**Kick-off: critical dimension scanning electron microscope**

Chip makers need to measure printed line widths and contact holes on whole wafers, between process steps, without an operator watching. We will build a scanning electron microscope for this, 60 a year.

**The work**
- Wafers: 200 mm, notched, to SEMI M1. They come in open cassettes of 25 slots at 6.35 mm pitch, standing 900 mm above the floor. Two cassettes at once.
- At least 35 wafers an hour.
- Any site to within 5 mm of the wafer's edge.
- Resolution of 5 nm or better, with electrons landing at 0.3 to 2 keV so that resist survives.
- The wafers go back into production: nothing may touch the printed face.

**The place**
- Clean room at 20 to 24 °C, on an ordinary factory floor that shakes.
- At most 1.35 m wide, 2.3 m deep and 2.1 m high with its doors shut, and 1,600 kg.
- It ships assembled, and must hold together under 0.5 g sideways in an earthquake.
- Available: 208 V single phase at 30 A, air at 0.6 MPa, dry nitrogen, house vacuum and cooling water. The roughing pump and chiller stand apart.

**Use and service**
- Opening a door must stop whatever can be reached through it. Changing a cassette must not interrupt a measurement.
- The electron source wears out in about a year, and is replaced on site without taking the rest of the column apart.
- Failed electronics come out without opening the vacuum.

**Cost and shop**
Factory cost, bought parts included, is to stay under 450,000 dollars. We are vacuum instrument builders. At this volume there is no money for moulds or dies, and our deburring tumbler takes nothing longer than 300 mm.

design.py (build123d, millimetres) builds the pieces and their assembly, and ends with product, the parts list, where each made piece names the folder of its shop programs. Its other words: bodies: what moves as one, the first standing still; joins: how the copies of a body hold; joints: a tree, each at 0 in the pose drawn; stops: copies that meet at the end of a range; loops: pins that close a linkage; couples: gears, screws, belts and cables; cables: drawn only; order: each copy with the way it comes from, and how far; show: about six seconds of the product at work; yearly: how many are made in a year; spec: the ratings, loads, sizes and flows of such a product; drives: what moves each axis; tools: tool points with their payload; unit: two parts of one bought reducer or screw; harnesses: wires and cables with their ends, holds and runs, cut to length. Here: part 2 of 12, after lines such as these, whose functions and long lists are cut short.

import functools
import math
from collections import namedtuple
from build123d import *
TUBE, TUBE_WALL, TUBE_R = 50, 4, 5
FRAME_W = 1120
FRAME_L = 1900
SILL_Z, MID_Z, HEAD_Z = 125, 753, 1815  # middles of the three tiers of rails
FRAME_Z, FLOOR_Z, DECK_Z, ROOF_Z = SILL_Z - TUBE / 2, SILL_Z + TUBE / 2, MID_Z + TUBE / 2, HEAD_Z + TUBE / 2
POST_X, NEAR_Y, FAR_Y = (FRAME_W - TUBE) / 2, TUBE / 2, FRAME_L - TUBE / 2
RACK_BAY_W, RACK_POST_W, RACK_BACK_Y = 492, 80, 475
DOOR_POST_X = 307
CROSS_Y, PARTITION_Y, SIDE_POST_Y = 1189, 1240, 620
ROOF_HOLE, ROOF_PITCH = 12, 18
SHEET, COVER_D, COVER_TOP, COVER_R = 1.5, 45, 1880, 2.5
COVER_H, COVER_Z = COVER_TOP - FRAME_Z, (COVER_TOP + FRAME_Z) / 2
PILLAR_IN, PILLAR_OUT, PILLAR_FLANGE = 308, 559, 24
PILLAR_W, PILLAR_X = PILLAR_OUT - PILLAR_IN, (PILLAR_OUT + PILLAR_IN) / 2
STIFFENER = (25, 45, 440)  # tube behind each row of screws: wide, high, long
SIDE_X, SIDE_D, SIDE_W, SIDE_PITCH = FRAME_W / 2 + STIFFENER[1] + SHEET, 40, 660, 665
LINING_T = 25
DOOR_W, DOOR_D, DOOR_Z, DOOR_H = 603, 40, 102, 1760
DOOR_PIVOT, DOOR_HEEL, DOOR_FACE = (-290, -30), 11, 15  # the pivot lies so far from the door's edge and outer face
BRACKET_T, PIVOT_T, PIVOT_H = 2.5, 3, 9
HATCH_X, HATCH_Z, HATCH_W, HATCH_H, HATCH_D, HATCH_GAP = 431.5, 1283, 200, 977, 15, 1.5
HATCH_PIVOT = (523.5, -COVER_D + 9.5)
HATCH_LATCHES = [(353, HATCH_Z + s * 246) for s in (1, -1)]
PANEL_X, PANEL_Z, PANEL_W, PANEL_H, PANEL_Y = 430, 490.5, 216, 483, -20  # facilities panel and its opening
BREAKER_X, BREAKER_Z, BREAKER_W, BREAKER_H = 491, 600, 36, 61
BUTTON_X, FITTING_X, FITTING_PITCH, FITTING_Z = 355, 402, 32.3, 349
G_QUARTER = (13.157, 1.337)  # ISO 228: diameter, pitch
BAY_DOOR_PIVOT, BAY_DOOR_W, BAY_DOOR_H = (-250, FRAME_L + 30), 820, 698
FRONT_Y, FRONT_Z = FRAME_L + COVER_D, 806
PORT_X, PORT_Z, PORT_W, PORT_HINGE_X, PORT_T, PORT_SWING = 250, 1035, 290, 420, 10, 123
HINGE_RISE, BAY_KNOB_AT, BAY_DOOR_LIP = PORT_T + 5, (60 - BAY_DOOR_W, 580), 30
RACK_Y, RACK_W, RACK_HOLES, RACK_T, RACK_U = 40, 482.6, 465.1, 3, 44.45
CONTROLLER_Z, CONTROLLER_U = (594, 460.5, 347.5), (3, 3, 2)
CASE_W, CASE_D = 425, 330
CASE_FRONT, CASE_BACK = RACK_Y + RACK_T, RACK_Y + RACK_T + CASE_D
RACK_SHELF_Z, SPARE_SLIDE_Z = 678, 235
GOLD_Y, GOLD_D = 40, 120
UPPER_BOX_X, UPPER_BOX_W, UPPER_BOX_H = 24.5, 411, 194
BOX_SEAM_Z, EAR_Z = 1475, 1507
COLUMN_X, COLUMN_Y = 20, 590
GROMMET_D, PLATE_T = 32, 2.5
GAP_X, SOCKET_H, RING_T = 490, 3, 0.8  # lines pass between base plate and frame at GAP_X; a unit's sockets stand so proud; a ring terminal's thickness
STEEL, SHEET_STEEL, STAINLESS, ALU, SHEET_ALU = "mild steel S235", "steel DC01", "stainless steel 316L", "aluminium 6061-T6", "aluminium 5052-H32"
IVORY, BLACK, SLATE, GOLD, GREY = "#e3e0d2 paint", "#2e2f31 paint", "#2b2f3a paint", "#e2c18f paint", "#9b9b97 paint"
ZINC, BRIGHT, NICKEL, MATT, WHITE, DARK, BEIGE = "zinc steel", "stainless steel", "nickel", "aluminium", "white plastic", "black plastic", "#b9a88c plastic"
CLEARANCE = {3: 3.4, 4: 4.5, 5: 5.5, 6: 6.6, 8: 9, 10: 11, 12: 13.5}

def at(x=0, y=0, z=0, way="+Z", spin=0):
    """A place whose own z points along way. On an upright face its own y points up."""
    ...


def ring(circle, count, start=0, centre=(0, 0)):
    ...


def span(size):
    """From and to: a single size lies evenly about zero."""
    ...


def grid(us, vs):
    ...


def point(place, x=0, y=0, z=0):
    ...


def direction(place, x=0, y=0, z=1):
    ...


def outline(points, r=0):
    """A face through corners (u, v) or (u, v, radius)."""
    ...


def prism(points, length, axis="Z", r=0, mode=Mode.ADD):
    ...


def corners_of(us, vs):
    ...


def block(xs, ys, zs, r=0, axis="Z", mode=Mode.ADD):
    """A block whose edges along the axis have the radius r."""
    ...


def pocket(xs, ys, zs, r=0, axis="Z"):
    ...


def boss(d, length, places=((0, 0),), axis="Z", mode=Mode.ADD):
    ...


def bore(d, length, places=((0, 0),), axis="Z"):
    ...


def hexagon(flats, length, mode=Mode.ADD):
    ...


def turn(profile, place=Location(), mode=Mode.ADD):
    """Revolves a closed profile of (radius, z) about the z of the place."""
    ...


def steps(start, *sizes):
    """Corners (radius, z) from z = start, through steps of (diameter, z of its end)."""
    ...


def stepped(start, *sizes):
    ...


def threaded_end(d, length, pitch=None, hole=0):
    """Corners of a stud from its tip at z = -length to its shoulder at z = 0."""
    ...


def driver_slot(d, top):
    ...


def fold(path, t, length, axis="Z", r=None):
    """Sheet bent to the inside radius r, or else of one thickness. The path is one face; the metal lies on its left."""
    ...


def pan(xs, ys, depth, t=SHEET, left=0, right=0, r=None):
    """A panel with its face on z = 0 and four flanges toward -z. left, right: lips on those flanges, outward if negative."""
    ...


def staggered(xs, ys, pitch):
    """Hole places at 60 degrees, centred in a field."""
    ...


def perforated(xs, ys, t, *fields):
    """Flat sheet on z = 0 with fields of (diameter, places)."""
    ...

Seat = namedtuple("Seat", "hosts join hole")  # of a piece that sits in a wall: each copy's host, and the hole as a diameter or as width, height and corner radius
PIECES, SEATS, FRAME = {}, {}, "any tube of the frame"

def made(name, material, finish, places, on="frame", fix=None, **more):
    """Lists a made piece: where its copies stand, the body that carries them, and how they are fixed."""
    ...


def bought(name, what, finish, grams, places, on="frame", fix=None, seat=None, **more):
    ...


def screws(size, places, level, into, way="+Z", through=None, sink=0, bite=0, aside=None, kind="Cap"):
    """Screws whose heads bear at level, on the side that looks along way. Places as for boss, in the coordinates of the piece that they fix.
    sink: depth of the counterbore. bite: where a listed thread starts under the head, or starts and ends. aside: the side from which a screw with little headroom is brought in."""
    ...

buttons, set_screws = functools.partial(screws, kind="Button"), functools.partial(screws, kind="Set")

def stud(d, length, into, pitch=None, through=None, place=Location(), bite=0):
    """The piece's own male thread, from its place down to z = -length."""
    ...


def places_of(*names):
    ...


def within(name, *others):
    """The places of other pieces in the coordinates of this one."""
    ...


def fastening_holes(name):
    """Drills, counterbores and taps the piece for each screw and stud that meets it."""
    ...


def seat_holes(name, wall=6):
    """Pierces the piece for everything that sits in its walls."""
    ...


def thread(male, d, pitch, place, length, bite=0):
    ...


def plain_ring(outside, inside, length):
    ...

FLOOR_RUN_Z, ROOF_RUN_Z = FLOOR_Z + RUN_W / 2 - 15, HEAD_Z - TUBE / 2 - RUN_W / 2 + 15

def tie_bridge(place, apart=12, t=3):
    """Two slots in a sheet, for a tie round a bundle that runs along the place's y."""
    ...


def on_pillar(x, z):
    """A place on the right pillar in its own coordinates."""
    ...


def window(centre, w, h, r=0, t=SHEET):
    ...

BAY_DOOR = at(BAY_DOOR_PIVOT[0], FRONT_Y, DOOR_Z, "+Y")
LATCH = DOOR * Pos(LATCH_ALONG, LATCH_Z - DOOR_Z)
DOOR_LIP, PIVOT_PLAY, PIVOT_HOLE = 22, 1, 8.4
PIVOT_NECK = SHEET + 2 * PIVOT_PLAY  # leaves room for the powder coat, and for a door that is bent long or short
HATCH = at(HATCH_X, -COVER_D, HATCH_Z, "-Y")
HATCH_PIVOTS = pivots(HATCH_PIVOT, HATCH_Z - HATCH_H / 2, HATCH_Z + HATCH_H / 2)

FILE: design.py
LEVER_LATCH = "lift-and-turn compression latch"


@bought("Latch housing", LEVER_LATCH, DARK, 110, LATCH, on="service door")
def make_latch_housing():
    with BuildPart() as p:
        block(40, (-26, 66), (0, 3), r=8)
        block(32, (-22, 62), (-36, 0), r=3)
        bore(10.1, (-36, 3))
        fastening_holes("Latch housing")
    return p.part


@bought("Latch saddle", LEVER_LATCH, DARK, 40, LATCH, on="service door", fix=buttons("M4x8", [(0, 25), (0, 50)], -39, "Latch housing", "-Z", bite=3))
def make_latch_saddle():
    with BuildPart() as p:
        fold([(-19, -SHEET), (-19, -39), (19, -39), (19, -SHEET)], 2, (12, 62), "Y")
        fastening_holes("Latch saddle")
    return p.part


@bought("Latch lever", LEVER_LATCH, DARK, 90, LATCH, on="door latch")
def make_latch_lever():
    with BuildPart() as p:
        prism([(-22, 3.05), (22, 3.05), (22, 77, 20), (-22, 77, 20)], 12, "X")
        boss(10, (-54.2, 4))
        boss(14, (-40, -36.05))
        fastening_holes("Latch lever")
    return p.part


@bought("Latch pawl", LEVER_LATCH, ZINC, 20, LATCH * Pos(0, 0, -54.2), on="door latch", fix=screws("M5x12", [(0, 0)], -3, "Latch lever", "-Z", bite=3))
def make_latch_pawl():
    with BuildPart() as p:
        block(18, (-36, 9), (-3, 0), r=6)
        fastening_holes("Latch pawl")
    return p.part


@made("Right pillar", SHEET_STEEL, IVORY, at(PILLAR_X, -COVER_D, COVER_Z, "-Y"),
      fix=buttons("M4x8", [on_pillar(292, z) for z in (136, 375, 614)] + [on_pillar(524, z) for z in (900, 1660)], SHEET - COVER_D, FRAME))
def make_right_pillar():
    with BuildPart() as p:
        pan(PILLAR_W, COVER_H, COVER_D, left=-PILLAR_FLANGE, right=44, r=COVER_R)
        window(on_pillar(HATCH_X, HATCH_Z), HATCH_W + 2 * HATCH_GAP, HATCH_H + 2 * HATCH_GAP)
        window(on_pillar(PANEL_X, PANEL_Z), PANEL_W, PANEL_H, r=6)
        pocket((0, PILLAR_W / 2), (-COVER_H / 2, DECK_Z - COVER_Z), (-COVER_D, COVER_R + 1.5 * SHEET - COVER_D))  # the outer lip ends above the facilities panel
        pocket((-PILLAR_W / 2 - PILLAR_FLANGE, -PILLAR_W / 2 - 4), (MID_Z - COVER_Z - 1, MID_Z - COVER_Z + 1), (-COVER_D, SHEET - COVER_D))
        fastening_holes("Right pillar")
    return p.part


RAIL_LEVELS = [z - COVER_Z for z in (SILL_Z, MID_Z, HEAD_Z)]
LEFT_PILLAR_SCREWS = grid(0, RAIL_LEVELS)


@made("Left pillar", SHEET_STEEL, IVORY, at(-PILLAR_X, -COVER_D, COVER_Z, "-Y"), fix=buttons("M6x55", LEFT_PILLAR_SCREWS, 0, FRAME))
def make_left_pillar():
    with BuildPart() as p:
        pan(PILLAR_W, COVER_H, DOOR_D, r=COVER_R)
        fastening_holes("Left pillar")
    return p.part


@made("Hatch", SHEET_STEEL, IVORY, HATCH, on="hatch")
def make_hatch():
    with BuildPart() as p:
        pan(HATCH_W, HATCH_H, HATCH_D)
        bore(5.4, HATCH_H, [(HATCH_PIVOT[0] - HATCH_X, -COVER_D - HATCH_PIVOT[1])], "Y")
        seat_holes("Hatch")
        fastening_holes("Hatch")
    return p.part


@made("Hatch lug", STEEL, IVORY, HATCH_PIVOTS)
def make_hatch_lug():
    with BuildPart() as p:
        block(30, (SHEET - COVER_D - HATCH_PIVOT[1], 8), (-12, 0))
        fastening_holes("Hatch lug")
    return p.part


@made("Hatch pivot", "stainless steel 303", BRIGHT, HATCH_PIVOTS, fix=stud(4, 6, "Hatch lug"))
def make_hatch_pivot():  # set with locking compound
    with BuildPart() as p:
        turn([*threaded_end(4, 6), *steps(0, (5, PIVOT_NECK), (8, PIVOT_H)), (0, PIVOT_H)])
        driver_slot(8, PIVOT_H)
    return p.part


QUARTER_TURN, HATCH_LATCH_BODIES = "quarter-turn cam latch M16", ["upper hatch latch", "lower hatch latch"]
QUARTER_TURNS = [at(x, -COVER_D, z, "-Y") for x, z in HATCH_LATCHES]
CAM_DEPTH = 19


@bought("Cam latch housing", QUARTER_TURN, DARK, 20, QUARTER_TURNS, on="hatch", fix=stud(16, 16, "Panel nut M16", 1, "Hatch"))
def make_cam_latch_housing():
    with BuildPart() as p:
        turn([(4.05, -16), (8, -16), (8, 0), (10.5, 0), (10.5, 2), (9, 3.5), (6.2, 3.5), (6.2, 0), (4.05, 0)])
    return p.part


@bought("Cam latch insert", QUARTER_TURN, "blackened steel", 10, QUARTER_TURNS, on=HATCH_LATCH_BODIES)
def make_cam_latch_insert():
    with BuildPart() as p:
        stepped(-CAM_DEPTH, (12, -16.05), (8, 0.05), (12, 3.5))
        pocket(12, 2, (1.5, 3.5))
        fastening_holes("Cam latch insert")
    return p.part


@bought("Cam latch tongue", QUARTER_TURN, ZINC, 12, [place * Pos(0, 0, -CAM_DEPTH) for place in QUARTER_TURNS], on=HATCH_LATCH_BODIES, fix=buttons("M4x8", [(0, 0)], -2, "Cam latch insert", "-Z", bite=2))
def make_cam_latch_tongue():
    with BuildPart() as p:
        block((-36, 8), 16, (-2, 0), r=5)
        fastening_holes("Cam latch tongue")
    return p.part


@made("Hatch keeper", STEEL, IVORY, [place * Pos(-32, 0, -SHEET) for place in QUARTER_TURNS])
def make_hatch_keeper():  # the tongue bears on a bridge beside the Hatch sensor, which without the tongue looks into 21 of air
    face, bridge = SHEET - CAM_DEPTH, (13, 19)
    with BuildPart() as p:
        block(14, 40, (face, 0))
        block((-7, bridge[1]), 40, (face, SHEET - HATCH_D))  # the shut hatch lies on it
        block(bridge, (8, 20), (-CAM_DEPTH - 2, face))  # stops the tongue
        pocket((-14, bridge[0]), 26, (face, 0), r=4.5)
    return p.part


# ---------------------------------------------------------------- facilities panel

def on_panel(x, z, proud=0):
    return at(x, PANEL_Y - proud, z, "-Y")


PANEL_D, PANEL_RIM, PANEL_LUG_Z = PANEL_Y + COVER_D, 3, (-95, 125)
BREAKER_PLATE_X, BREAKER_PLATE_Z, BREAKER_PLATE_H = 461, 552, 352
BREAKER_AT = (BREAKER_X - BREAKER_PLATE_X, BREAKER_Z - BREAKER_PLATE_Z)


@made("Facilities panel", SHEET_STEEL, IVORY, at(PANEL_X, PANEL_Y + SHEET, PANEL_Z, "+Y"),
      fix=[buttons("M4x8", grid(PANEL_LUG_Z, [-15]), s * (PANEL_W / 2 + PANEL_RIM - SHEET), "Panel lug", way, aside="-Y 60") for s, way in ((1, "-X"), (-1, "+X"))])
def make_facilities_panel():
    with BuildPart() as p:
        pan(PANEL_W + 2 * PANEL_RIM, PANEL_H + 2 * SHEET, PANEL_D)
        window((PANEL_X - BREAKER_X, BREAKER_Z - PANEL_Z), BREAKER_W + 4, BREAKER_H + 34, r=2)
        for place in places_of("Panel switch"):
            window((PANEL_X - place.position.X, place.position.Z - PANEL_Z), 13.2, 26.2)
        window((PANEL_X - 360, BREAKER_PLATE_Z - BREAKER_PLATE_H / 2 - PANEL_Z), 56, SHEET)  # seam under the buttons, in line with the breaker plate's edge
        seat_holes("Facilities panel")
        fastening_holes("Facilities panel")
    return p.part


@made("Panel lug", STEEL, IVORY, [at(PANEL_X + u, SHEET - COVER_D, PANEL_Z + v, "+Y") for u, v in grid(PANEL_W + 2 * PANEL_RIM + 6, PANEL_LUG_Z)])
def make_panel_lug():
    with BuildPart() as p:
        block(6, 30, (0, 18))
        fastening_holes("Panel lug")
    return p.part


@made("Breaker plate", SHEET_STEEL, IVORY, on_panel(BREAKER_PLATE_X, BREAKER_PLATE_Z, SHEET),
      fix=[buttons("M3x6", grid((-64, 56), 328), 0, "Facilities panel"), buttons("M3x6", ring(BREAKER_H + 16, 2, 90, BREAKER_AT), 0, "Main breaker", bite=SHEET)])
def make_breaker_plate():
    with BuildPart() as p:
        block(146, BREAKER_PLATE_H, (-SHEET, 0), r=2)
        window(BREAKER_AT, BREAKER_W + 0.5, BREAKER_H + 0.5)
        fastening_holes("Breaker plate")
    return p.part


@bought("Main breaker", "two-pole panel circuit breaker 240 V 30 A", DARK, 220, on_panel(BREAKER_X, BREAKER_Z))
def make_main_breaker():
    with BuildPart() as p:
        block(BREAKER_W, BREAKER_H, (-50, 3))
        block(BREAKER_W, BREAKER_H + 28, (-8, 0))
        prism([(-10, 3), (6, 3), (-8, 17), (-14, 15)], 28, "X")
        fastening_holes("Main breaker")
    return p.part


@made("Lockout tab", SHEET_STEEL, IVORY, [on_panel(BREAKER_X - 26, BREAKER_Z, SHEET) * Rot(0, 0, 180), on_panel(BREAKER_X + 24, BREAKER_Z, SHEET), on_panel(519, 552, SHEET) * Rot(0, 0, -90)])
def make_lockout_tab():
    with BuildPart() as p:
        fold([(0, 20), (0, 0), (12, 0)], SHEET, 22, "Y")
        bore(7, (0, SHEET), [(0, 12.5)], "X")
    return p.part


def pilot_device(domed):
    """A lamp or push button for a hole of 22.5 (IEC 60947-5-1)."""
    with BuildPart() as p:
        turn([(0, -40), (11, -40), (11, 0), (15, 0), (15, 8), (12.5, 9), (12.5, 18, 8) if domed else (12.5, 12, 1.5), (0, 18 if domed else 12)])
    return p.part


PILOT_THREAD = stud(22, 14, "Panel nut M22", 1, "Facilities panel")


@bought("Power lamp", "pilot lamp 22 mm white 24 V 0.5 W", "#d9d6c8 plastic", 25, on_panel(BUTTON_X, 691), fix=PILOT_THREAD)
def make_power_lamp():
    return pilot_device(True)


@bought("Ready lamp", "pilot lamp 22 mm green 24 V 0.5 W", "#0c5a36 plastic", 25, on_panel(BUTTON_X, 654), fix=PILOT_THREAD)
def make_ready_lamp():
    return pilot_device(True)


@bought("On button", "push button 22 mm green, 1 NO 24 V", "#0f7a4a plastic", 35, on_panel(BUTTON_X, 612), fix=PILOT_THREAD)
def make_on_button():
    return pilot_device(False)


@bought("Off button", "push button 22 mm red, 1 NC 24 V", "#c81e2d plastic", 35, on_panel(BUTTON_X, 556), fix=PILOT_THREAD)
def make_off_button():
    return pilot_device(False)


def rocker(w, h, panel):
    """A snap-in rocker switch for an opening of w by h."""
    with BuildPart() as p:
        block(w, h, (-18, 0))
        block(w + 4, h + 4, (0, 2), r=1)
        prism([(2 - h / 2, 2), (h / 2 - 2, 2), (h / 2 - 3, 6), (0, 3.5), (2 - h / 2, 3)], w - 2, "X")
        prism([(-h / 2 - 0.6, -panel), (h / 2 + 0.6, -panel), (h / 2, -panel - 5), (-h / 2, -panel - 5)], 6, "X")
    return p.part


@bought("Panel switch", "snap-in rocker switch 13 x 26, 250 V 10 A", DARK, 10, [on_panel(x, 501) for x in (343.5, 369)])
def make_panel_switch():
    return rocker(13, 26, SHEET)


@bought("Interlock plug", "circular connector M22 with interlock jumper plug", "#6d7072 plastic", 60, on_panel(BUTTON_X, 459), fix=PILOT_THREAD)
def make_interlock_plug():
    with BuildPart() as p:
        stepped(-20, (22, 0), (26, 14), (21, 28), (16, 42))
        bore(8, (36, 42))
    return p.part


@bought("Blanking plug", "blanking plug 22 mm", DARK, 8, on_panel(BUTTON_X, 418), fix=PILOT_THREAD)
def make_blanking_plug():
    with BuildPart() as p:
        turn([(0, -14), (11, -14), (11, 0), (15.5, 0), (15.5, 4, 2.5), (0, 4)])
    return p.part


@bought("Pump socket", "circular socket M22, 7 poles, 24 V", "#4a4c4e plastic", 40, on_panel(BUTTON_X + 2, 352), fix=PILOT_THREAD)
def make_pump_socket():
    with BuildPart() as p:
        stepped(-20, (22, 0), (29, 4), (24, 12))
        bore(17, (3, 12))
    return p.part


@bought("Gas bulkhead", "bulkhead union for 6.35 mm tube", BRIGHT, 45, [on_panel(FITTING_X + k * FITTING_PITCH, FITTING_Z) for k in range(4)], fix=stud(12, 18, "Panel nut M12", 1, "Facilities panel"))
def make_gas_bulkhead():
    with BuildPart() as p:
        stepped(-18, (12, 0), (11, 22), (6.35, 32))
        hexagon(16, (0, 5))
        hexagon(14, (11, 22))
        bore(4.6, (-18, 32))
    return p.part


@bought("Water bulkhead", "bulkhead coupling G1/4, brass", "#6b5234 paint", 110, [on_panel(445 + s * 54, 289) for s in (-1, 1)], fix=PILOT_THREAD, threads=[thread(False, *G_QUARTER, at(z=20), 12)])
def make_water_bulkhead():
    with BuildPart() as p:
        stepped(-16, (22, 0), (30, 6), (24, 20))
        bore(G_QUARTER[0], (6, 20))
        bore(9, (-6, 6))
        bore(5.5, (-16, -6))  # push-in end for the 8 mm hose
    return p.part


@bought("Test socket", "panel socket 4 mm, M8", DARK, 5, [on_panel(445, z) for z in (309, 277)], fix=stud(8, 12, "Panel nut M8", 0.75, "Facilities panel"))
def make_test_socket():
    with BuildPart() as p:
        stepped(-12, (8, 0), (13, 3))
        bore(4, (-8, 3))
    return p.part


UNION_THREAD, UNION_TUBE, UNION_L = (19.05, 1.27), 12.7, 16  # 3/4-20 of a compression fitting for 1/2 inch tube
UNIONS = [at(HATCH_X + s * 45.5, -COVER_D, 753, "-Y") for s in (-1, 1)]


@bought("Foreline bulkhead", "compression bulkhead union for 12.7 mm tube, 3/4-20 at both ends, with its screw cap", "chrome", 90, UNIONS, fix=stud(UNION_THREAD[0], UNION_L, "Union nut", UNION_THREAD[1], "Right pillar"))
def make_foreline_bulkhead():  # the cap comes off for the pump's line
    with BuildPart() as p:
        turn([(0, -UNION_L), *steps(-UNION_L, (UNION_THREAD[0], 8)), (11.5, 8), (11.5, 26, 5), (0, 26)])
        hexagon(23.8, (0, 4))
        bore(10.4, (-UNION_L, UNION_L + 2))
        bore(UNION_TUBE + 0.1, (-UNION_L, -4))
    return p.part


def behind(*names):
    return [place * Pos(0, 0, -SHEET) for place in places_of(*names)]


def panel_nut(d):
    with BuildPart() as p:
        hexagon(d + 4, (-4, 0))
        bore(d, (-4, 0))
    return p.part


# ---------------------------------------------------------------- side, roof and cassette-side covers

SIDES = [at(s * SIDE_X, FRAME_L / 2 + k * SIDE_PITCH, COVER_Z, way) for s, way in ((-1, "-X"), (1, "+X")) for k in (-1, 0, 1)]
SIDE_SCREW_PITCH, SIDE_LIP, STIFFENER_WALL, STIFFENER_R = 400, 42, 2, 3
SIDE_SCREWS = grid(SIDE_SCREW_PITCH, RAIL_LEVELS[::2])


@made("Side panel", SHEET_STEEL, IVORY, SIDES, fix=buttons("M6x55", SIDE_SCREWS, 0, FRAME))
def make_side_panel():
    with BuildPart() as p:
        pan(SIDE_W, COVER_H, SIDE_D, left=SIDE_LIP, right=SIDE_LIP, r=COVER_R)
        fastening_holes("Side panel")
    return p.part


@made("Side stiffener", STEEL, IVORY, [side * at(0, v, -SHEET - STIFFENER[1] / 2, "+X") for side in SIDES for v in RAIL_LEVELS[::2]])
def make_side_stiffener():
    w, h, length = STIFFENER
    with BuildPart() as p:
        block(w, h, length, r=STIFFENER_R)
        pocket(w - 2 * STIFFENER_WALL, h - 2 * STIFFENER_WALL, length, r=STIFFENER_R - STIFFENER_WALL)
        bore(7, h, grid(0, SIDE_SCREW_PITCH), "Y")
    return p.part


@made("Side lining", "foam", "polished aluminium", [side * Pos(0, 0, -SHEET) for side in SIDES])
def make_side_lining():
    with BuildPart() as p:
        block(SIDE_W - 2 * SIDE_LIP - 6, (RAIL_LEVELS[0] + 20, RAIL_LEVELS[2] - 20), (-LINING_T, 0))
    return p.part


@made("Side gasket", "foam", "black rubber", [at(s * (SIDE_X - SIDE_D), y, COVER_Z, way) for s, way in ((-1, "+X"), (1, "-X")) for y in (-16, FRAME_L + 16)])
def make_side_gasket():  # drawn free: the end covers squeeze it by a third
    with BuildPart() as p:
        block(22, COVER_H - 10, (0, 11))
    return p.part


ROOF_VENT_X, ROOF_VENT_Y, ROOF_VENT_W, ROOF_VENT_L = (-280, 315), 520, 380, 560
ROOF_VENT_SCREWS = grid(0, ROOF_VENT_L - 14)
ROOF_D = COVER_TOP - ROOF_Z
ROOF_TIE = (ROOF_VENT_X[0] + 4.5, ROOF_VENT_Y + 179, ROOF_Z + SHEET)  # the gun's cable hangs from a web of the vent

@made("Column roof", SHEET_STEEL, IVORY, at(0, 0, ROOF_Z, "-Z"), fix=buttons("M4x8", grid(2 * POST_X, (-100, -1180)), -SHEET, FRAME, "-Z"))
def make_column_roof():
    with BuildPart() as p:
        pan(FRAME_W - 2, (0.5 - PARTITION_Y, 0), ROOF_D)
        for x in ROOF_VENT_X:
            window((x, -ROOF_VENT_Y), ROOF_VENT_W - 28, ROOF_VENT_L - 28, r=5)
        bore(100, (-SHEET, 0), [(COLUMN_X - 10, -COLUMN_Y)])  # for the hoist that lifts the gun
        fastening_holes("Column roof")
    return p.part


@made("Roof vent", "stainless steel 304", BRIGHT, [at(x, ROOF_VENT_Y, ROOF_Z + SHEET) for x in ROOF_VENT_X], fix=buttons("M3x6", ROOF_VENT_SCREWS, 1, "Column roof"))
def make_roof_vent():
    with BuildPart() as p:
        perforated(ROOF_VENT_W, ROOF_VENT_L, 1, (ROOF_HOLE, staggered(ROOF_VENT_W - 38, ROOF_VENT_L - 38, ROOF_PITCH)), (CLEARANCE[3], ROOF_VENT_SCREWS))
    return p.part


FILTER_Y = (PARTITION_Y + FAR_Y) / 2
FAN_GLAND = (456, 1400, ROOF_RUN_Z + 8)
FILTER_SCREWS, FILTER_HOLE = grid(860, 520), 6.5  # wide holes take up the scatter of the bought unit's threads


@made("Handler roof", SHEET_STEEL, IVORY, at(0, FILTER_Y, ROOF_Z, "-Z"),
      fix=[buttons("M4x8", grid(2 * POST_X, 500), -SHEET, FRAME, "-Z"), buttons("M5x10", FILTER_SCREWS, -SHEET, "Fan filter unit", "-Z", bite=SHEET)])
def make_handler_roof():
    with BuildPart() as p:
        pan(FRAME_W - 2, (FILTER_Y - FRAME_L, FILTER_Y - PARTITION_Y - 0.5), ROOF_D)
        with BuildSketch():
            with GridLocations(115, 16, 3, 20):
                SlotOverall(105, 9)
        extrude(amount=-SHEET, mode=Mode.SUBTRACT)
        bore(FILTER_HOLE, (-SHEET, 0), FILTER_SCREWS)
        fastening_holes("Handler roof")
    return p.part


@bought("Fan filter unit", "fan filter unit 900 x 560 ULPA, 208 V 120 W", MATT, 17000, at(0, FILTER_Y, ROOF_Z))
def make_fan_filter_unit():
    with BuildPart() as p:
        block(900, 560, (-200, 0))
        bore(320, (-40, 0))
        pocket(860, 520, (-200, -195))
        boss(18, (450, 456), [(FAN_GLAND[1] - FILTER_Y, FAN_GLAND[2] - ROOF_Z)], "X")
        fastening_holes("Fan filter unit")
    return p.part


@made("Partition", SHEET_ALU, "#77756c paint", at(0, PARTITION_Y - TUBE / 2, 1450, "-Y"), fix=buttons("M4x8", grid(2 * POST_X, 560), 2, FRAME))
def make_partition():
    with BuildPart() as p:
        block(FRAME_W - 20, 670, (0, 2), r=3)
        seat_holes("Partition")
        fastening_holes("Partition")
    return p.part


FRONT = at(0, FRONT_Y, FRONT_Z, "+Y")
FRONT_SCREWS, SUPPLY_COVER_SCREWS = grid(2 * POST_X, (40, 950)), grid((340, 480), (SILL_Z - FRAME_Z, MID_Z - FRAME_Z))
DISPLAY_Z = 640


@made("Front panel", SHEET_STEEL, IVORY, FRONT, fix=[buttons("M6x55", FRONT_SCREWS, 0, FRAME), buttons("M4x8", grid(370, (DISPLAY_Z - 130, DISPLAY_Z + 130)), 0, "Display", bite=SHEET)])
def make_front_panel():
    with BuildPart() as p:
        pan(2 * PILLAR_OUT, (0, COVER_TOP - FRONT_Z), DOOR_D)
        for x in (-PORT_X, PORT_X):
            window((x, PORT_Z - FRONT_Z), PORT_W, PORT_W, r=12)
        window((0, DISPLAY_Z), 340, 272, r=4)
        fastening_holes("Front panel")
    return p.part


SOCKETS = {}  # of each bought unit: the plug that fits, and the place
SOCKET_SIZES = {"D-sub 9": (31, 12.5), "D-sub 15": (39, 12.5), "D-sub 25": (53, 12.5), "D-sub 37": (69, 12.5), "C13": (31, 24), "RJ45": (16, 14), "HDMI": (17, 8), "USB": (15, 12), "LC": (14, 10), "Micro-Fit": (10, 10),
                "M8": 10, "M12": 15, "M23": 26, "BNC": 13, "push-pull": 15}


def unit_sockets(name):
    for by, place in SOCKETS[name].values():
        size, spot = next(size for kind, size in SOCKET_SIZES.items() if by.startswith(kind)), places_of(name)[0].inverse() * place
        extrude(spot * (outline(corners_of(*size), 2) if isinstance(size, tuple) else Face(Wire.make_circle(size / 2))), amount=SOCKET_H, dir=direction(spot))


SOCKETS["Display"] = {label: (by, at(x, FRONT_Y - 28, FRONT_Z + DISPLAY_Z + 155)) for label, by, x in (("video", "HDMI", 40), ("touch", "USB-B", 80), ("supply", "Micro-Fit 2x1", 130))}


@bought("Display", "panel-mount touch display 17 inch, 24 V 35 W", DARK, 4200, FRONT * Pos(0, DISPLAY_Z, -SHEET))
def make_display():
    with BuildPart() as p:
        block(390, 310, (-45, 0), r=5)
        unit_sockets("Display")
        fastening_holes("Display")
    return p.part


@bought("Emergency stop", "emergency stop button 22 mm, 2 NC 24 V", "#c81e2d plastic", 70, FRONT * Pos(400, DISPLAY_Z - 100), fix=stud(22, 14, "Panel nut M22", 1, "Front panel"))
def make_emergency_stop():
    with BuildPart() as p:
        turn([(0, -40), (11, -40), (11, 0), (15, 0), (15, 10), (10, 10), (10, 18), (20, 18), (20, 30, 7), (0, 30)])
    return p.part


@made("Supply cover", SHEET_STEEL, IVORY, at(0, FRONT_Y, FRAME_Z, "+Y"), fix=buttons("M6x55", SUPPLY_COVER_SCREWS, 0, FRAME))
def make_supply_cover():
    with BuildPart() as p:
        pan((18 - BAY_DOOR_PIVOT[0], PILLAR_OUT), (0, FRONT_Z - FRAME_Z - 4), DOOR_D)
        fastening_holes("Supply cover")
    return p.part


@made("Bay door", SHEET_STEEL, IVORY, BAY_DOOR, on="bay door")
def make_bay_door():
    with BuildPart() as p:
        pan((DOOR_HEEL - BAY_DOOR_W, DOOR_HEEL), (0, BAY_DOOR_H), DOOR_D, left=BAY_DOOR_LIP, right=DOOR_LIP, r=COVER_R)
        bore(PIVOT_HOLE, (0, BAY_DOOR_H), [(0, -DOOR_FACE)], "Y")
        bore(CLEARANCE[4], (-SHEET, 0), [BAY_KNOB_AT])
        seat_holes("Bay door")
        with BuildSketch(), Locations((DOOR_HEEL - BAY_DOOR_W / 2, 170)), GridLocations(90, 16, 7, 8):
            SlotOverall(75, 6)
        extrude(amount=-SHEET, mode=Mode.SUBTRACT)
        fastening_holes("Bay door")
    return p.part


@bought("Door catch", "magnetic door catch", DARK, 40, at(480, FRAME_L, MID_Z, "+Y"), fix=buttons("M4x8", grid(40, 0), 3, FRAME))
def make_door_catch():
    with BuildPart() as p:
        block(52, 18, (0, 3), r=3)
        block(28, 18, (0, COVER_D - SHEET))
        fastening_holes("Door catch")
    return p.part


@made("End spacer", STEEL, IVORY, [places_of(name)[0] * Pos(u, v, -SHEET) for name, spots in [("Left pillar", LEFT_PILLAR_SCREWS), ("Front panel", FRONT_SCREWS), ("Supply cover", SUPPLY_COVER_SCREWS)] for u, v in spots])
def make_end_spacer():
    return plain_ring(20, 7, (SHEET - COVER_D, 0))


PORT_DOORS = [at(s * PORT_HINGE_X, FRONT_Y, PORT_Z, "+Y", 90 - 90 * s) for s in (-1, 1)]
PORT_BODIES = ["port door 1", "port door 2"]
MAGNET_AT, MAGNET_D, MAGNET_SEAT, MAGNET_H = (328, 20), 8, 8.1, 4
PORT_HINGES, TORQUE_HINGE = [door * Pos(0, y) for door in PORT_DOORS for y in (-105, 105)], "torque hinge 50 mm with stop, 1 N m"


@made("Port door", "PC", "clear", PORT_DOORS, on=PORT_BODIES)
def make_port_door():
    with BuildPart() as p:
        block((8, 340), PORT_W + 36, (0, PORT_T), r=10)
        bore(MAGNET_SEAT, (0, MAGNET_H), [MAGNET_AT])
        fastening_holes("Port door")
    return p.part


@bought("Hinge base", TORQUE_HINGE, DARK, 35, PORT_HINGES, fix=buttons("M4x8", grid([-22], 30), 3, "Hinge backing", through="Front panel"))
def make_hinge_base():
    with BuildPart() as p:
        block((-30, 0), 50, (0, 3))
        block((-12, -6), 50, (0, HINGE_RISE + 11))
        for ys in ((-25, -13), (13, 25)):
            prism([(-6, 0), (5, 0), (5, HINGE_RISE + 5, 5), (-6, HINGE_RISE + 5)], ys, "Y")
        boss(5, 50, [(0, HINGE_RISE)], "Y")
        fastening_holes("Hinge base")
    return p.part


@made("Hinge backing", STEEL, IVORY, [hinge * Pos(-22, 0, -SHEET) for hinge in PORT_HINGES])
def make_hinge_backing():
    with BuildPart() as p:
        block(20, 60, (-4, 0), r=3)
        fastening_holes("Hinge backing")
    return p.part


@bought("Hinge leaf", TORQUE_HINGE, DARK, 25, PORT_HINGES, on=[body for body in PORT_BODIES for _ in range(2)], fix=screws("M4x12", grid([23], 30), PORT_T + 4, "Port door"))
def make_hinge_leaf():
    with BuildPart() as p:
        block((8, 32), 50, (PORT_T, PORT_T + 4))
        block((0, 8), 25.9, (PORT_T + 0.5, PORT_T + 4))
        boss(10, 25.9, [(0, HINGE_RISE)], "Y")
        bore(5.04, 26, [(0, HINGE_RISE)], "Y")
        fastening_holes("Hinge leaf")
    return p.part


@bought("Door knob", "mushroom knob 25 mm with M4 stud", DARK, 12, [door * Pos(326, 0, PORT_T) for door in PORT_DOORS] + [BAY_DOOR * Pos(*BAY_KNOB_AT)], on=PORT_BODIES + ["bay door"], fix=stud(4, 8, ["Port door-1", "Port door-2", "Lock nut-8"]))
def make_door_knob():
    with BuildPart() as p:
        turn([(0, -8), (2, -8), (2, 0), (6, 0), (5, 12), (12.5, 16), (12.5, 24, 4), (0, 24)])
    return p.part


def nut_thread(d, pitch):
    return [thread(False, d, pitch, Location(), 4)]


@bought("Panel nut M22", "panel nut M22x1", ZINC, 6, behind("Power lamp", "Ready lamp", "On button", "Off button", "Interlock plug", "Blanking plug", "Pump socket", "Water bulkhead", "Emergency stop"), threads=nut_thread(22, 1))
def make_panel_nut_m22():
    return panel_nut(22)


@bought("Panel nut M12", "panel nut M12x1", ZINC, 3, behind("Gas bulkhead"), threads=nut_thread(12, 1))
def make_panel_nut_m12():
    return panel_nut(12)


@bought("Panel nut M8", "panel nut M8x0.75", ZINC, 2, behind("Test socket"), threads=nut_thread(8, 0.75))
def make_panel_nut_m8():
    return panel_nut(8)


# ---------------------------------------------------------------- power and air behind the hatch

def on_plate(x, z):
    return at(x, TUBE, z, "-Y")


GEAR_X, BREAKERS_Z, CONTACTOR_Z, CONTROL_SUPPLY_Z, TERMINALS_Z, REGULATOR_Z = 440, 1650, 1500, 1310, 1120, 960
PLATE_TIE = (420, 1180)  # for the ribbon that comes down behind the plate
GLAND_X, GLAND_Z, ENTRY_Z, ENTRY_W, ENTRY_H = 366, 890, 1054, 128, 40  # holes for the gas tubes and for all cables
WIRING_DUCT_X, WIRING_DUCT_Z, WIRING_DUCT_L, DUCT_SLOT_PITCH = 353, 1440, 600, 20


@made("Power plate", SHEET_STEEL, ZINC, on_plate((DOOR_POST_X + POST_X) / 2, 1300), fix=buttons("M4x8", grid(POST_X - DOOR_POST_X, 840), -PLATE_T, FRAME, "-Z"))
def make_power_plate():
    with BuildPart() as p:
        block(256, 900, (-PLATE_T, 0), r=4)
        bore(28, (-PLATE_T, 0), [point(place)[:2] for place in within("Power plate", *REGULATORS)])
        tie_bridge(places_of("Power plate")[0].inverse() * on_plate(*PLATE_TIE), 18)
        seat_holes("Power plate")
        fastening_holes("Power plate")
    return p.part


def footed(name, w, h, depth, poles):
    """A unit with a fixing tab and a row of terminal screws above and below."""
    with BuildPart() as p:
        block(w, h, (0, depth), r=2)
        block(w, h + 28, (0, 3), r=2)
        block(w - 8, h - 36, (depth, depth + 4), r=2)
        bore(7, (depth - 6, depth), grid([12 * (k - (poles - 1) / 2) for k in range(poles)], h - 16))
        fastening_holes(name)
    return p.part


@bought("Contactor", "contactor 3 poles 32 A with auxiliary contact, coil 24 V", "#55585c plastic", 420, on_plate(GEAR_X, CONTACTOR_Z), fix=buttons("M4x8", grid(0, 94), 3, "Power plate"))
def make_contactor():
    return footed("Contactor", 55, 80, 72, 4)


@bought("Control supply", "power supply 208 V to 24 V 240 W with four outputs, each limited to 2.5 A", MATT, 1100, on_plate(GEAR_X, CONTROL_SUPPLY_Z), fix=buttons("M4x8", grid(80, 214), 3, "Power plate"))
def make_control_supply():
    return footed("Control supply", 115, 200, 55, 7)


DIN_RAILS = [on_plate(GEAR_X, z) for z in (BREAKERS_Z, TERMINALS_Z)]
BREAKER_PITCH, RELAY_W = 17.5, 22.5  # DIN 43880


@bought("DIN rail", "top-hat rail 35 x 7.5 x 130, EN 60715", ZINC, 45, DIN_RAILS, fix=buttons("M4x8", grid(118, 0), 1, "Power plate"))
def make_din_rail():
    with BuildPart() as p:
        fold([(-17.5, 6.5), (-13.5, 6.5), (-13.5, 0), (13.5, 0), (13.5, 6.5), (17.5, 6.5)], 1, 130, "X")
        fastening_holes("DIN rail")
    return p.part


def rail_row(count, pitch, h, depth, levers=False, poles=1):
    """A row of modules that hook behind the lips of a top-hat rail."""
    middles = [(k - (count - 1) / 2) * pitch for k in range(count)]
    with BuildPart() as p:
        prism([(-h / 2, 3), (h / 2, 3), (h / 2, depth - 18), (h / 4, depth - 18), (h / 4, depth), (-h / 4, depth), (-h / 4, depth - 18), (-h / 2, depth - 18)], count * pitch, "X")
        pocket(count * pitch, 35, (6.5, 7.5))
        pocket(count * pitch, 33.8, (3, 6.5))
        bore(4, (depth - 24, depth), grid([x + (k - (poles - 1) / 2) * pitch / poles for x in middles for k in range(poles)], 0.75 * h))
        for x in middles[1:]:
            pocket((x - pitch / 2 - 0.3, x - pitch / 2 + 0.3), h, (depth - 20, depth))
        for x in middles * levers:
            prism([(-6, depth), (6, depth), (11, depth + 8), (6, depth + 9)], (x - 5, x + 5), "X")
    return p.part


@bought("Branch breakers", "row of 6 compact miniature circuit breakers, two protected poles in one 17.5 module, 240 V, three of 4 A and three of 6 A, five of them on a comb busbar", WHITE, 720, DIN_RAILS[0] * Pos(RELAY_W / 2 + 0.5, 0))
def make_branch_breakers():
    return rail_row(6, BREAKER_PITCH, 84, 70, levers=True, poles=2)


@bought("Safety relay", "safety relay 24 V 2 W with three two-channel circuits and monitored start", "#e2c12a plastic", 190, DIN_RAILS[0] * Pos(-3 * BREAKER_PITCH, 0))
def make_safety_relay():
    return rail_row(1, RELAY_W, 84, 80, poles=4)


CONTROL_LEVELS, CONTROL_PITCH = 18, 3.5
TERMINAL_WIDTHS = [CONTROL_PITCH] * CONTROL_LEVELS + [5.2] * 9 + [8.2]
TERMINAL_X = [sum(TERMINAL_WIDTHS[:k]) - sum(TERMINAL_WIDTHS) / 2 for k in range(len(TERMINAL_WIDTHS) + 1)]


@bought("Power terminals", "row of three-tier rail terminals with plug-in bridges: 18 of 1.5 mm2, 9 of 2.5 mm2, 1 of 6 mm2", "grey plastic", 380, DIN_RAILS[1])
def make_power_terminals():
    row = rail_row(1, sum(TERMINAL_WIDTHS), 56, 70, poles=len(TERMINAL_WIDTHS) - 8)
    with BuildPart() as p:
        add(row)
        for x in TERMINAL_X[1:-1]:
            pocket((x - 0.2, x + 0.2), 56, (56, 70))
    return p.part


DUCT_WINDOWS = (1180, 1440, 1580, 1720)  # a finger is broken out at each


@bought("Wiring duct", "slotted wiring duct 30 x 50 with its cover", "grey plastic", 260, on_plate(WIRING_DUCT_X, WIRING_DUCT_Z), fix=buttons("M4x8", grid(0, WIRING_DUCT_L - 40), 2, "Power plate"))
def make_wiring_duct():
    with BuildPart() as p:
        block(30, WIRING_DUCT_L, (0, 50))
        pocket(27, WIRING_DUCT_L, (2, 48))
        with BuildSketch(Plane.XY.offset(5)), GridLocations(0, DUCT_SLOT_PITCH, 1, WIRING_DUCT_L // DUCT_SLOT_PITCH):
            Rectangle(30, 8)
        extrude(amount=42, mode=Mode.SUBTRACT)
        bore(9, (48, 50), grid(0, WIRING_DUCT_L - 40))
        for z in DUCT_WINDOWS:
            pocket((0, 15), (z - WIRING_DUCT_Z - 14, z - WIRING_DUCT_Z + 14), (5, 47))
        fastening_holes("Wiring duct")
    return p.part


def grommet(w, h):
    """For a slot of w by h, or a round hole, in a wall about z = 0."""
    with BuildPart() as p:
        for grow, zs, mode in ((0, PLATE_T, Mode.ADD), (5, (PLATE_T / 2, 3.5), Mode.ADD), (5, (-3.5, -PLATE_T / 2), Mode.ADD), (-6, 7, Mode.SUBTRACT)):
            low, high = span(zs)
            with BuildSketch(Plane.XY.offset(low)):
                SlotOverall(w + grow, h + grow) if w > h else Circle((w + grow) / 2)
            extrude(amount=high - low, mode=mode)
    return p.part


@bought("Entry grommet", "oval rubber grommet for a slot of 128 x 40", "black rubber", 16, on_plate(GEAR_X, ENTRY_Z) * Pos(0, 0, -PLATE_T / 2), seat=Seat(["Power plate"], "snap", (ENTRY_W, ENTRY_H, ENTRY_H / 2)), material="rubber EPDM")
def make_entry_grommet():
    return grommet(ENTRY_W, ENTRY_H)


PARTITION_HOLE = (484, PARTITION_Y - TUBE / 2 - 1, ROOF_RUN_Z)
GROMMETS = [on_plate(GLAND_X, GLAND_Z) * Pos(0, 0, -PLATE_T / 2), at(*PARTITION_HOLE, "-Y"), at(UPPER_BOX_X, GOLD_Y + GOLD_D / 2, BOX_SEAM_Z + 1)]


@bought("Grommet", "rubber grommet for a hole of 32", "black rubber", 5, GROMMETS, seat=Seat(["Power plate", "Partition", "Upper box"], "snap", GROMMET_D), material="rubber EPDM")
def make_grommet():
    return grommet(GROMMET_D, GROMMET_D)


def regulator(name):
    with BuildPart() as p:
        block(56, (-20, 42), (0, 3), r=3)
        block(42, 40, (0, 48), r=4)
        boss(32, (-95, 60), [(0, 27)], "Y")
        boss(38, (48, 66))
        fastening_holes(name)
    return p.part


REGULATORS = ("Regulator", "Nitrogen regulator")


@bought("Regulator", "filter regulator G1/4 with gauge, 0.05 to 0.7 MPa", MATT, 380, on_plate(GEAR_X - 32, REGULATOR_Z), fix=buttons("M4x8", grid(44, [32]), 3, "Power plate"))
def make_regulator():
    return regulator("Regulator")


@bought("Nitrogen regulator", "relieving low-pressure filter regulator G1/4 with gauge, 2 to 15 kPa", MATT, 450, on_plate(GEAR_X + 32, REGULATOR_Z), fix=buttons("M4x8", grid(44, [32]), 3, "Power plate"))
def make_nitrogen_regulator():  # at its highest setting it puts 680 N under the lock door, which is held by 980
    return regulator("Nitrogen regulator")


PANEL_STRIP_L = 240


@bought("Panel terminals", "interface strip, 24 screw terminals to one multipole plug, 60 V 2 A", "grey plastic", 140, at(308, TUBE, 500, "+Y"), fix=buttons("M4x8", grid(0, PANEL_STRIP_L + 14), 3, FRAME))
def make_panel_terminals():  # gathers the wires of the facilities panel
    with BuildPart() as p:
        block(24, PANEL_STRIP_L + 28, (0, 3), r=3)
        block(24, PANEL_STRIP_L, (0, 18))
        block((-4, 12), 50, (18, 36), r=3)
        bore(4, (14, 18), grid([-8], [10 * k + 5 - PANEL_STRIP_L / 2 for k in range(24)]))
        fastening_holes("Panel terminals")
    return p.part


# ---------------------------------------------------------------- door interlocks

SENSOR_BARREL, SAFETY_SENSOR = 56, "fail-safe inductive sensor M12, range 4 mm, 24 V 0.7 W"


def barrel_sensor(proud):
    with BuildPart() as p:
        stepped(-SENSOR_BARREL, (12, 0), (11, proud))
        hexagon(17, (0, 2.5))
    return p.part


@bought("Door sensor", SAFETY_SENSOR + ", flush", NICKEL, 35, [at(274, 0, HEAD_Z + 10, "-Y"), at(POST_X + 3, FRAME_L, MID_Z - 100, "+Y")], fix=stud(12, SENSOR_BARREL, FRAME, 1, bite=(0, TUBE_WALL)))
def make_door_sensor():  # sees the lip of the shut service door or bay door
    return barrel_sensor(3)


@bought("Hatch sensor", SAFETY_SENSOR + ", long nose", NICKEL, 45, at(320, 0, HATCH_LATCHES[0][1], "-Y", 30), fix=stud(12, SENSOR_BARREL, "Hatch post", 1, "Power plate", bite=(0, TUBE_WALL)))
def make_hatch_sensor():  # sees the tongue of the upper latch, so the hatch must be shut and locked
    return barrel_sensor(22)


@bought("Port switch", "two-channel magnetic safety switch M8 with shoulder, 1 NO and 1 NC, 24 V 0.1 A", DARK, 8, [door * Pos(*MAGNET_AT, -SHEET) * at(way="-Z") for door in PORT_DOORS], fix=stud(8, SHEET, "Front panel", 0.5))
def make_port_switch():
    with BuildPart() as p:
        stepped(-SHEET, (8, 0), (10, 24))
        hexagon(12, (0, 4))
    return p.part


@bought("Port magnet", "MAGNET 8x4", NICKEL, 0, [door * Pos(*MAGNET_AT) for door in PORT_DOORS], on=PORT_BODIES)
def make_port_magnet():
    with BuildPart() as p:
        boss(MAGNET_D, (0, MAGNET_H))
    return p.part


# ---------------------------------------------------------------- controllers in the lower bay

CONTROLLERS = [at(0, RACK_Y, z, "-Y") for z in CONTROLLER_Z]
CONTROLLER_PANELS = ("Detector panel", "Lens supply panel", "Filter panel")
CASES, HANDLE_X = ["Tall case", "Vented case", "Low case"], 219


def panel_h(units):
    return units * RACK_U - 0.8


def panel_fixings(number, module_screws):
    units = CONTROLLER_U[number]
    return [buttons("M5x10", grid(RACK_HOLES, 57.15 if units == 3 else 76.2), 0, "Rack rail"), buttons("M3x6", grid(408, panel_h(units) - 24), 0, CASES[number]),
            screws("M4x12", grid(2 * HANDLE_X, panel_h(units) - 16), -RACK_T, "Tall handle" if units == 3 else "Low handle", "-Z"), *module_screws]


def rack_panel(name, number):
    with BuildPart() as p:
        block(RACK_W, panel_h(CONTROLLER_U[number]), (-RACK_T, 0), r=1.5)
        for x, y, spin in RACK_SWITCHES[number]:
            window((x, y), *((19.2, 13.2) if spin else (13.2, 19.2)), t=RACK_T)
        if number == 1:
            bore(4, (-RACK_T, 0), grid([-160 + 11 * k for k in range(17)], [-33 + 11 * k for k in range(8)]))
        fastening_holes(name)
    return p.part


LENS_ROWS = (38, 4, -30)
RACK_SWITCHES = [[(178, 28, 0)], [(151, y, 90) for y in LENS_ROWS], [(157, 20, 90)]]
RACK_LAMPS = [[(178, 51)], [(178, y) for y in LENS_ROWS], [(157, -16)]]


@made("Detector panel", SHEET_ALU, BLACK, CONTROLLERS[0], fix=panel_fixings(0, [buttons("M3x8", grid((84, 153), (-44, -12)), 0, "Detector supply", through=CASES[0], bite=RACK_T + SHEET)]))
def make_detector_panel():
    return rack_panel("Detector panel", 0)


@made("Lens supply panel", SHEET_ALU, SLATE, CONTROLLERS[1], fix=panel_fixings(1, []))
def make_lens_supply_panel():
    return rack_panel("Lens supply panel", 1)


@made("Filter panel", SHEET_ALU, BLACK, CONTROLLERS[2], fix=panel_fixings(2, [buttons("M3x8", grid((-73, 87), (-1, 31)), 0, "Filter supply", through="Low case", bite=RACK_T + SHEET),
                                                                                 buttons("M3x8", grid((-181, -95), [11]), 0, "Coil supply", through="Low case", bite=RACK_T + SHEET)]))
def make_filter_panel():
    return rack_panel("Filter panel", 2)


def case_h(units):
    return units * RACK_U - 6.9


def in_case(number, x, y, z=0):
    """A place in a controller: from the middle of its front, and from its underside."""
    return at(x, CASE_FRONT + y, CONTROLLER_Z[number] - case_h(CONTROLLER_U[number]) / 2 + z)


def on_back(number, x):
    return at(x, CASE_BACK, CONTROLLER_Z[number], "+Y")


def case_place(number):
    return in_case(number, 0, CASE_D / 2) * at(way="-Z")


RACK_SUPPLY_AT, LENS_UNIT_AT, RACK_BOARD_X, RACK_BOARD_W, RACK_BOARD_BACK = (-148, 170), (-148, 140), 20, 160, 265
SINK_AT, SINK_W, SINK_L, SINK_H, SINK_BASE = (RACK_BOARD_X - RACK_BOARD_W / 2 - 0.5, 195), 34, 120, 62, 8
FAN_X, FAN, FAN_HOLES = -85, 60, 50


def from_below(x, y, pitch, into):
    """Two screws through a case's floor."""
    return buttons("M3x6", ring(pitch, 2, 90, (x, CASE_D / 2 - y)), 0, into, bite=SHEET)


CASE_TIES = [(-60, 292, "+X"), (110, 292, "+X"), (186, 230, "-Y"), (186, 110, "-Y")]  # on the floor, for the wires to the mains switch


def rack_case(number):
    units = CONTROLLER_U[number]
    with BuildPart() as p:
        pan(CASE_W, CASE_D, case_h(units), left=14, right=14)
        front, middle = (CASE_D / 2 - SHEET, CASE_D / 2), -case_h(units) / 2
        if units == 3:
            pocket((-168, 24), front, (middle - 64, middle + 40), r=3, axis="Y")
            pocket((76, 192), front, (middle - 64, middle + 6), r=3, axis="Y")
            pocket((76, 192), front, (middle + 19, middle + 39), r=3, axis="Y")
        else:
            pocket((114, 176), front, (middle - 32, middle + 26), r=3, axis="Y")
        bore(7, (-CASE_D / 2, SHEET - CASE_D / 2), ring(48, 16, 0, (FAN_X, middle)) + ring(30, 10, 0, (FAN_X, middle)), "Y")  # air outlet
        for x, y, along in CASE_TIES * (CASES[number] != "Vented case"):
            tie_bridge(at(x, CASE_D / 2 - y, spin=90 * (along == "+X")))
        seat_holes(CASES[number])
        fastening_holes(CASES[number])
    return p.part


@made("Tall case", SHEET_ALU, BLACK, case_place(0), fix=from_below(*RACK_SUPPLY_AT, 55, "Rack supply"))
def make_tall_case():
    return rack_case(0)


@made("Vented case", SHEET_ALU, BLACK, case_place(1), fix=[from_below(*LENS_UNIT_AT, 78, "Lens power unit"), from_below(SINK_AT[0] - SINK_W / 2, SINK_AT[1], 90, "Heat sink"),
                                                           buttons("M4x8", [(FAN_X + u, v - case_h(3) / 2) for u, v in grid(FAN_HOLES, FAN_HOLES)[::3]], -CASE_D / 2, "Rack fan", "-Y", bite=SHEET)])
def make_vented_case():
    return rack_case(1)


@made("Low case", SHEET_ALU, BLACK, case_place(2))
def make_low_case():
    return rack_case(2)


def lid_place(number):
    return at(*point(case_place(number), z=-case_h(CONTROLLER_U[number])))


@made("Case lid", SHEET_ALU, BLACK, [lid_place(k) for k in range(3)], fix=buttons("M3x6", grid(CASE_W - 17, CASE_D - 60), SHEET, CASES))
def make_case_lid():
    with BuildPart() as p:
        block(CASE_W, CASE_D - 1, (0, SHEET), r=2)
        fastening_holes("Case lid")
    return p.part


LEDGE_T, LEDGE_W, LEDGE_L, LEDGE_WINDOW = 2, 56, 260, 62
SUPPORT_Z = (SPARE_SLIDE_Z + TUBE / 2, RACK_SHELF_Z - 9 - TUBE / 2)


@made("Case support", SHEET_STEEL, ZINC, [at(s * (RACK_BAY_W / 2 + 8), CASE_BACK - LEDGE_L / 2, spin=90 - 90 * s) for s in (1, -1)])
def make_case_support():  # stands between two rack ties; each controller slides in on a ledge that is folded out of it
    with BuildPart() as p:
        block((0, LEDGE_T), LEDGE_L + 60, SUPPORT_Z)
        for z in (case_place(k).position.Z for k in range(3)):
            pocket((0, LEDGE_T), LEDGE_L + 8, (z - 3 * LEDGE_T, z + LEDGE_WINDOW))
            fold([(LEDGE_T, z - 4 * LEDGE_T), (LEDGE_T, z), (-LEDGE_W, z)], LEDGE_T, LEDGE_L, "Y")
    return p.part


def rack_handle(name, units):
    h = panel_h(units) - 4
    with BuildPart() as p:
        prism([(-h / 2, 0), (12 - h / 2, 0), (12 - h / 2, 22, 5), (h / 2 - 12, 22, 5), (h / 2 - 12, 0), (h / 2, 0), (h / 2, 35, 4), (-h / 2, 35, 4)], 10, "X")
        fastening_holes(name)
    return p.part


@made("Tall handle", ALU, SLATE, [place * Pos(s * HANDLE_X, 0) for place in CONTROLLERS[:2] for s in (-1, 1)])
def make_tall_handle():
    return rack_handle("Tall handle", 3)


@made("Low handle", ALU, SLATE, [CONTROLLERS[2] * Pos(s * HANDLE_X, 0) for s in (-1, 1)])
def make_low_handle():
    return rack_handle("Low handle", 2)


@bought("Rack lamp", "panel LED M10 green 24 V 0.3 W", "#1fa24e plastic", 6, [place * Pos(*spot) for place, spots in zip(CONTROLLERS, RACK_LAMPS) for spot in spots], fix=stud(10, 14, CONTROLLER_PANELS, 0.75, bite=(0, RACK_T)))
def make_rack_lamp():
    with BuildPart() as p:
        turn([(0, -14), (5, -14), (5, 0), (7.5, 0), (7, 2), (5, 2), (5, 7, 4), (0, 7)])
    return p.part


@bought("Voltage lamp", "panel LED M8 amber 24 V 0.3 W", "#3a3010 plastic", 4, [CONTROLLERS[0] * Pos(-62, 54), CONTROLLERS[2] * Pos(124, 20)], fix=stud(8, 12, CONTROLLER_PANELS, 0.75, bite=(0, RACK_T)))
def make_voltage_lamp():
    with BuildPart() as p:
        turn([(0, -12), (4, -12), (4, 0), (5.5, 0), (5, 2), (3.5, 2), (3.5, 6, 3), (0, 6)])
    return p.part


@bought("Trimmer", "panel potentiometer 10k, M8 bush, slotted shaft", DARK, 9, [CONTROLLERS[1] * Pos(*spot) for spot in grid((86, 117), LENS_ROWS)], fix=stud(8, 12, "Lens supply panel", 0.75, bite=(0, RACK_T)))
def make_trimmer():
    with BuildPart() as p:
        stepped(-12, (8, 0), (12, 2), (6, 6))
        pocket(1, 6, (4.5, 6))
    return p.part


@bought("Rack switch", "snap-in rocker switch 13 x 19, 250 V 6 A", DARK, 6, [place * at(x, y, spin=spin) for place, spots in zip(CONTROLLERS, RACK_SWITCHES) for x, y, spin in spots])
def make_rack_switch():
    return rocker(13, 19, RACK_T)


def module(name, w, h, depth):
    with BuildPart() as p:
        block(w, h, (-depth, 0), r=2)
        fastening_holes(name)
    return p.part


@bought("Detector supply", "high-voltage module 24 V to 10 kV and 1.2 kV, 10 W", MATT, 600, CONTROLLERS[0] * Pos(118.5, -28, -RACK_T - SHEET))
def make_detector_supply():
    return module("Detector supply", 84, 46, 150)


@bought("Filter supply", "bipolar high-voltage module 24 V to 500 V, 10 W", MATT, 700, CONTROLLERS[2] * Pos(7, 13, -RACK_T - SHEET))
def make_filter_supply():
    return module("Filter supply", 172, 46, 100)


@bought("Coil supply", "linear power supply 208 V to 24 V 40 W", MATT, 900, CONTROLLERS[2] * Pos(-138, 4, -RACK_T - SHEET))
def make_coil_supply():
    return module("Coil supply", 98, 56, 120)


TERMINAL_STEP, TERMINAL_PITCH = 12, 9.5

def enclosed_supply(name, w, length, h, poles):
    """With a pierced cover, and a barrier strip at its back."""
    with BuildPart() as p:
        block(w, length, (0, h))
        pocket(w, (length / 2 - TERMINAL_STEP, length / 2), (16, h))
        boss(6, (16, 18), grid([TERMINAL_PITCH * (k - (poles - 1) / 2) for k in range(poles)], [(length - TERMINAL_STEP) / 2]))
        bore(6, (h - 2, h), staggered(w - 16, (10 - length / 2, length / 2 - 22), 14))
        fastening_holes(name)
    return p.part


@bought("Rack supply", "enclosed power supply 208 V to 24 V 50 W", MATT, 230, in_case(0, *RACK_SUPPLY_AT, SHEET))
def make_rack_supply():
    return enclosed_supply("Rack supply", 82, 100, 30, 5)


@bought("Lens power unit", "enclosed power supply 208 V to 24 V 75 W and 72 V 25 W, with remote input", MATT, 650, in_case(1, *LENS_UNIT_AT, SHEET))
def make_lens_power_unit():
    return enclosed_supply("Lens power unit", 97, 160, 38, 9)
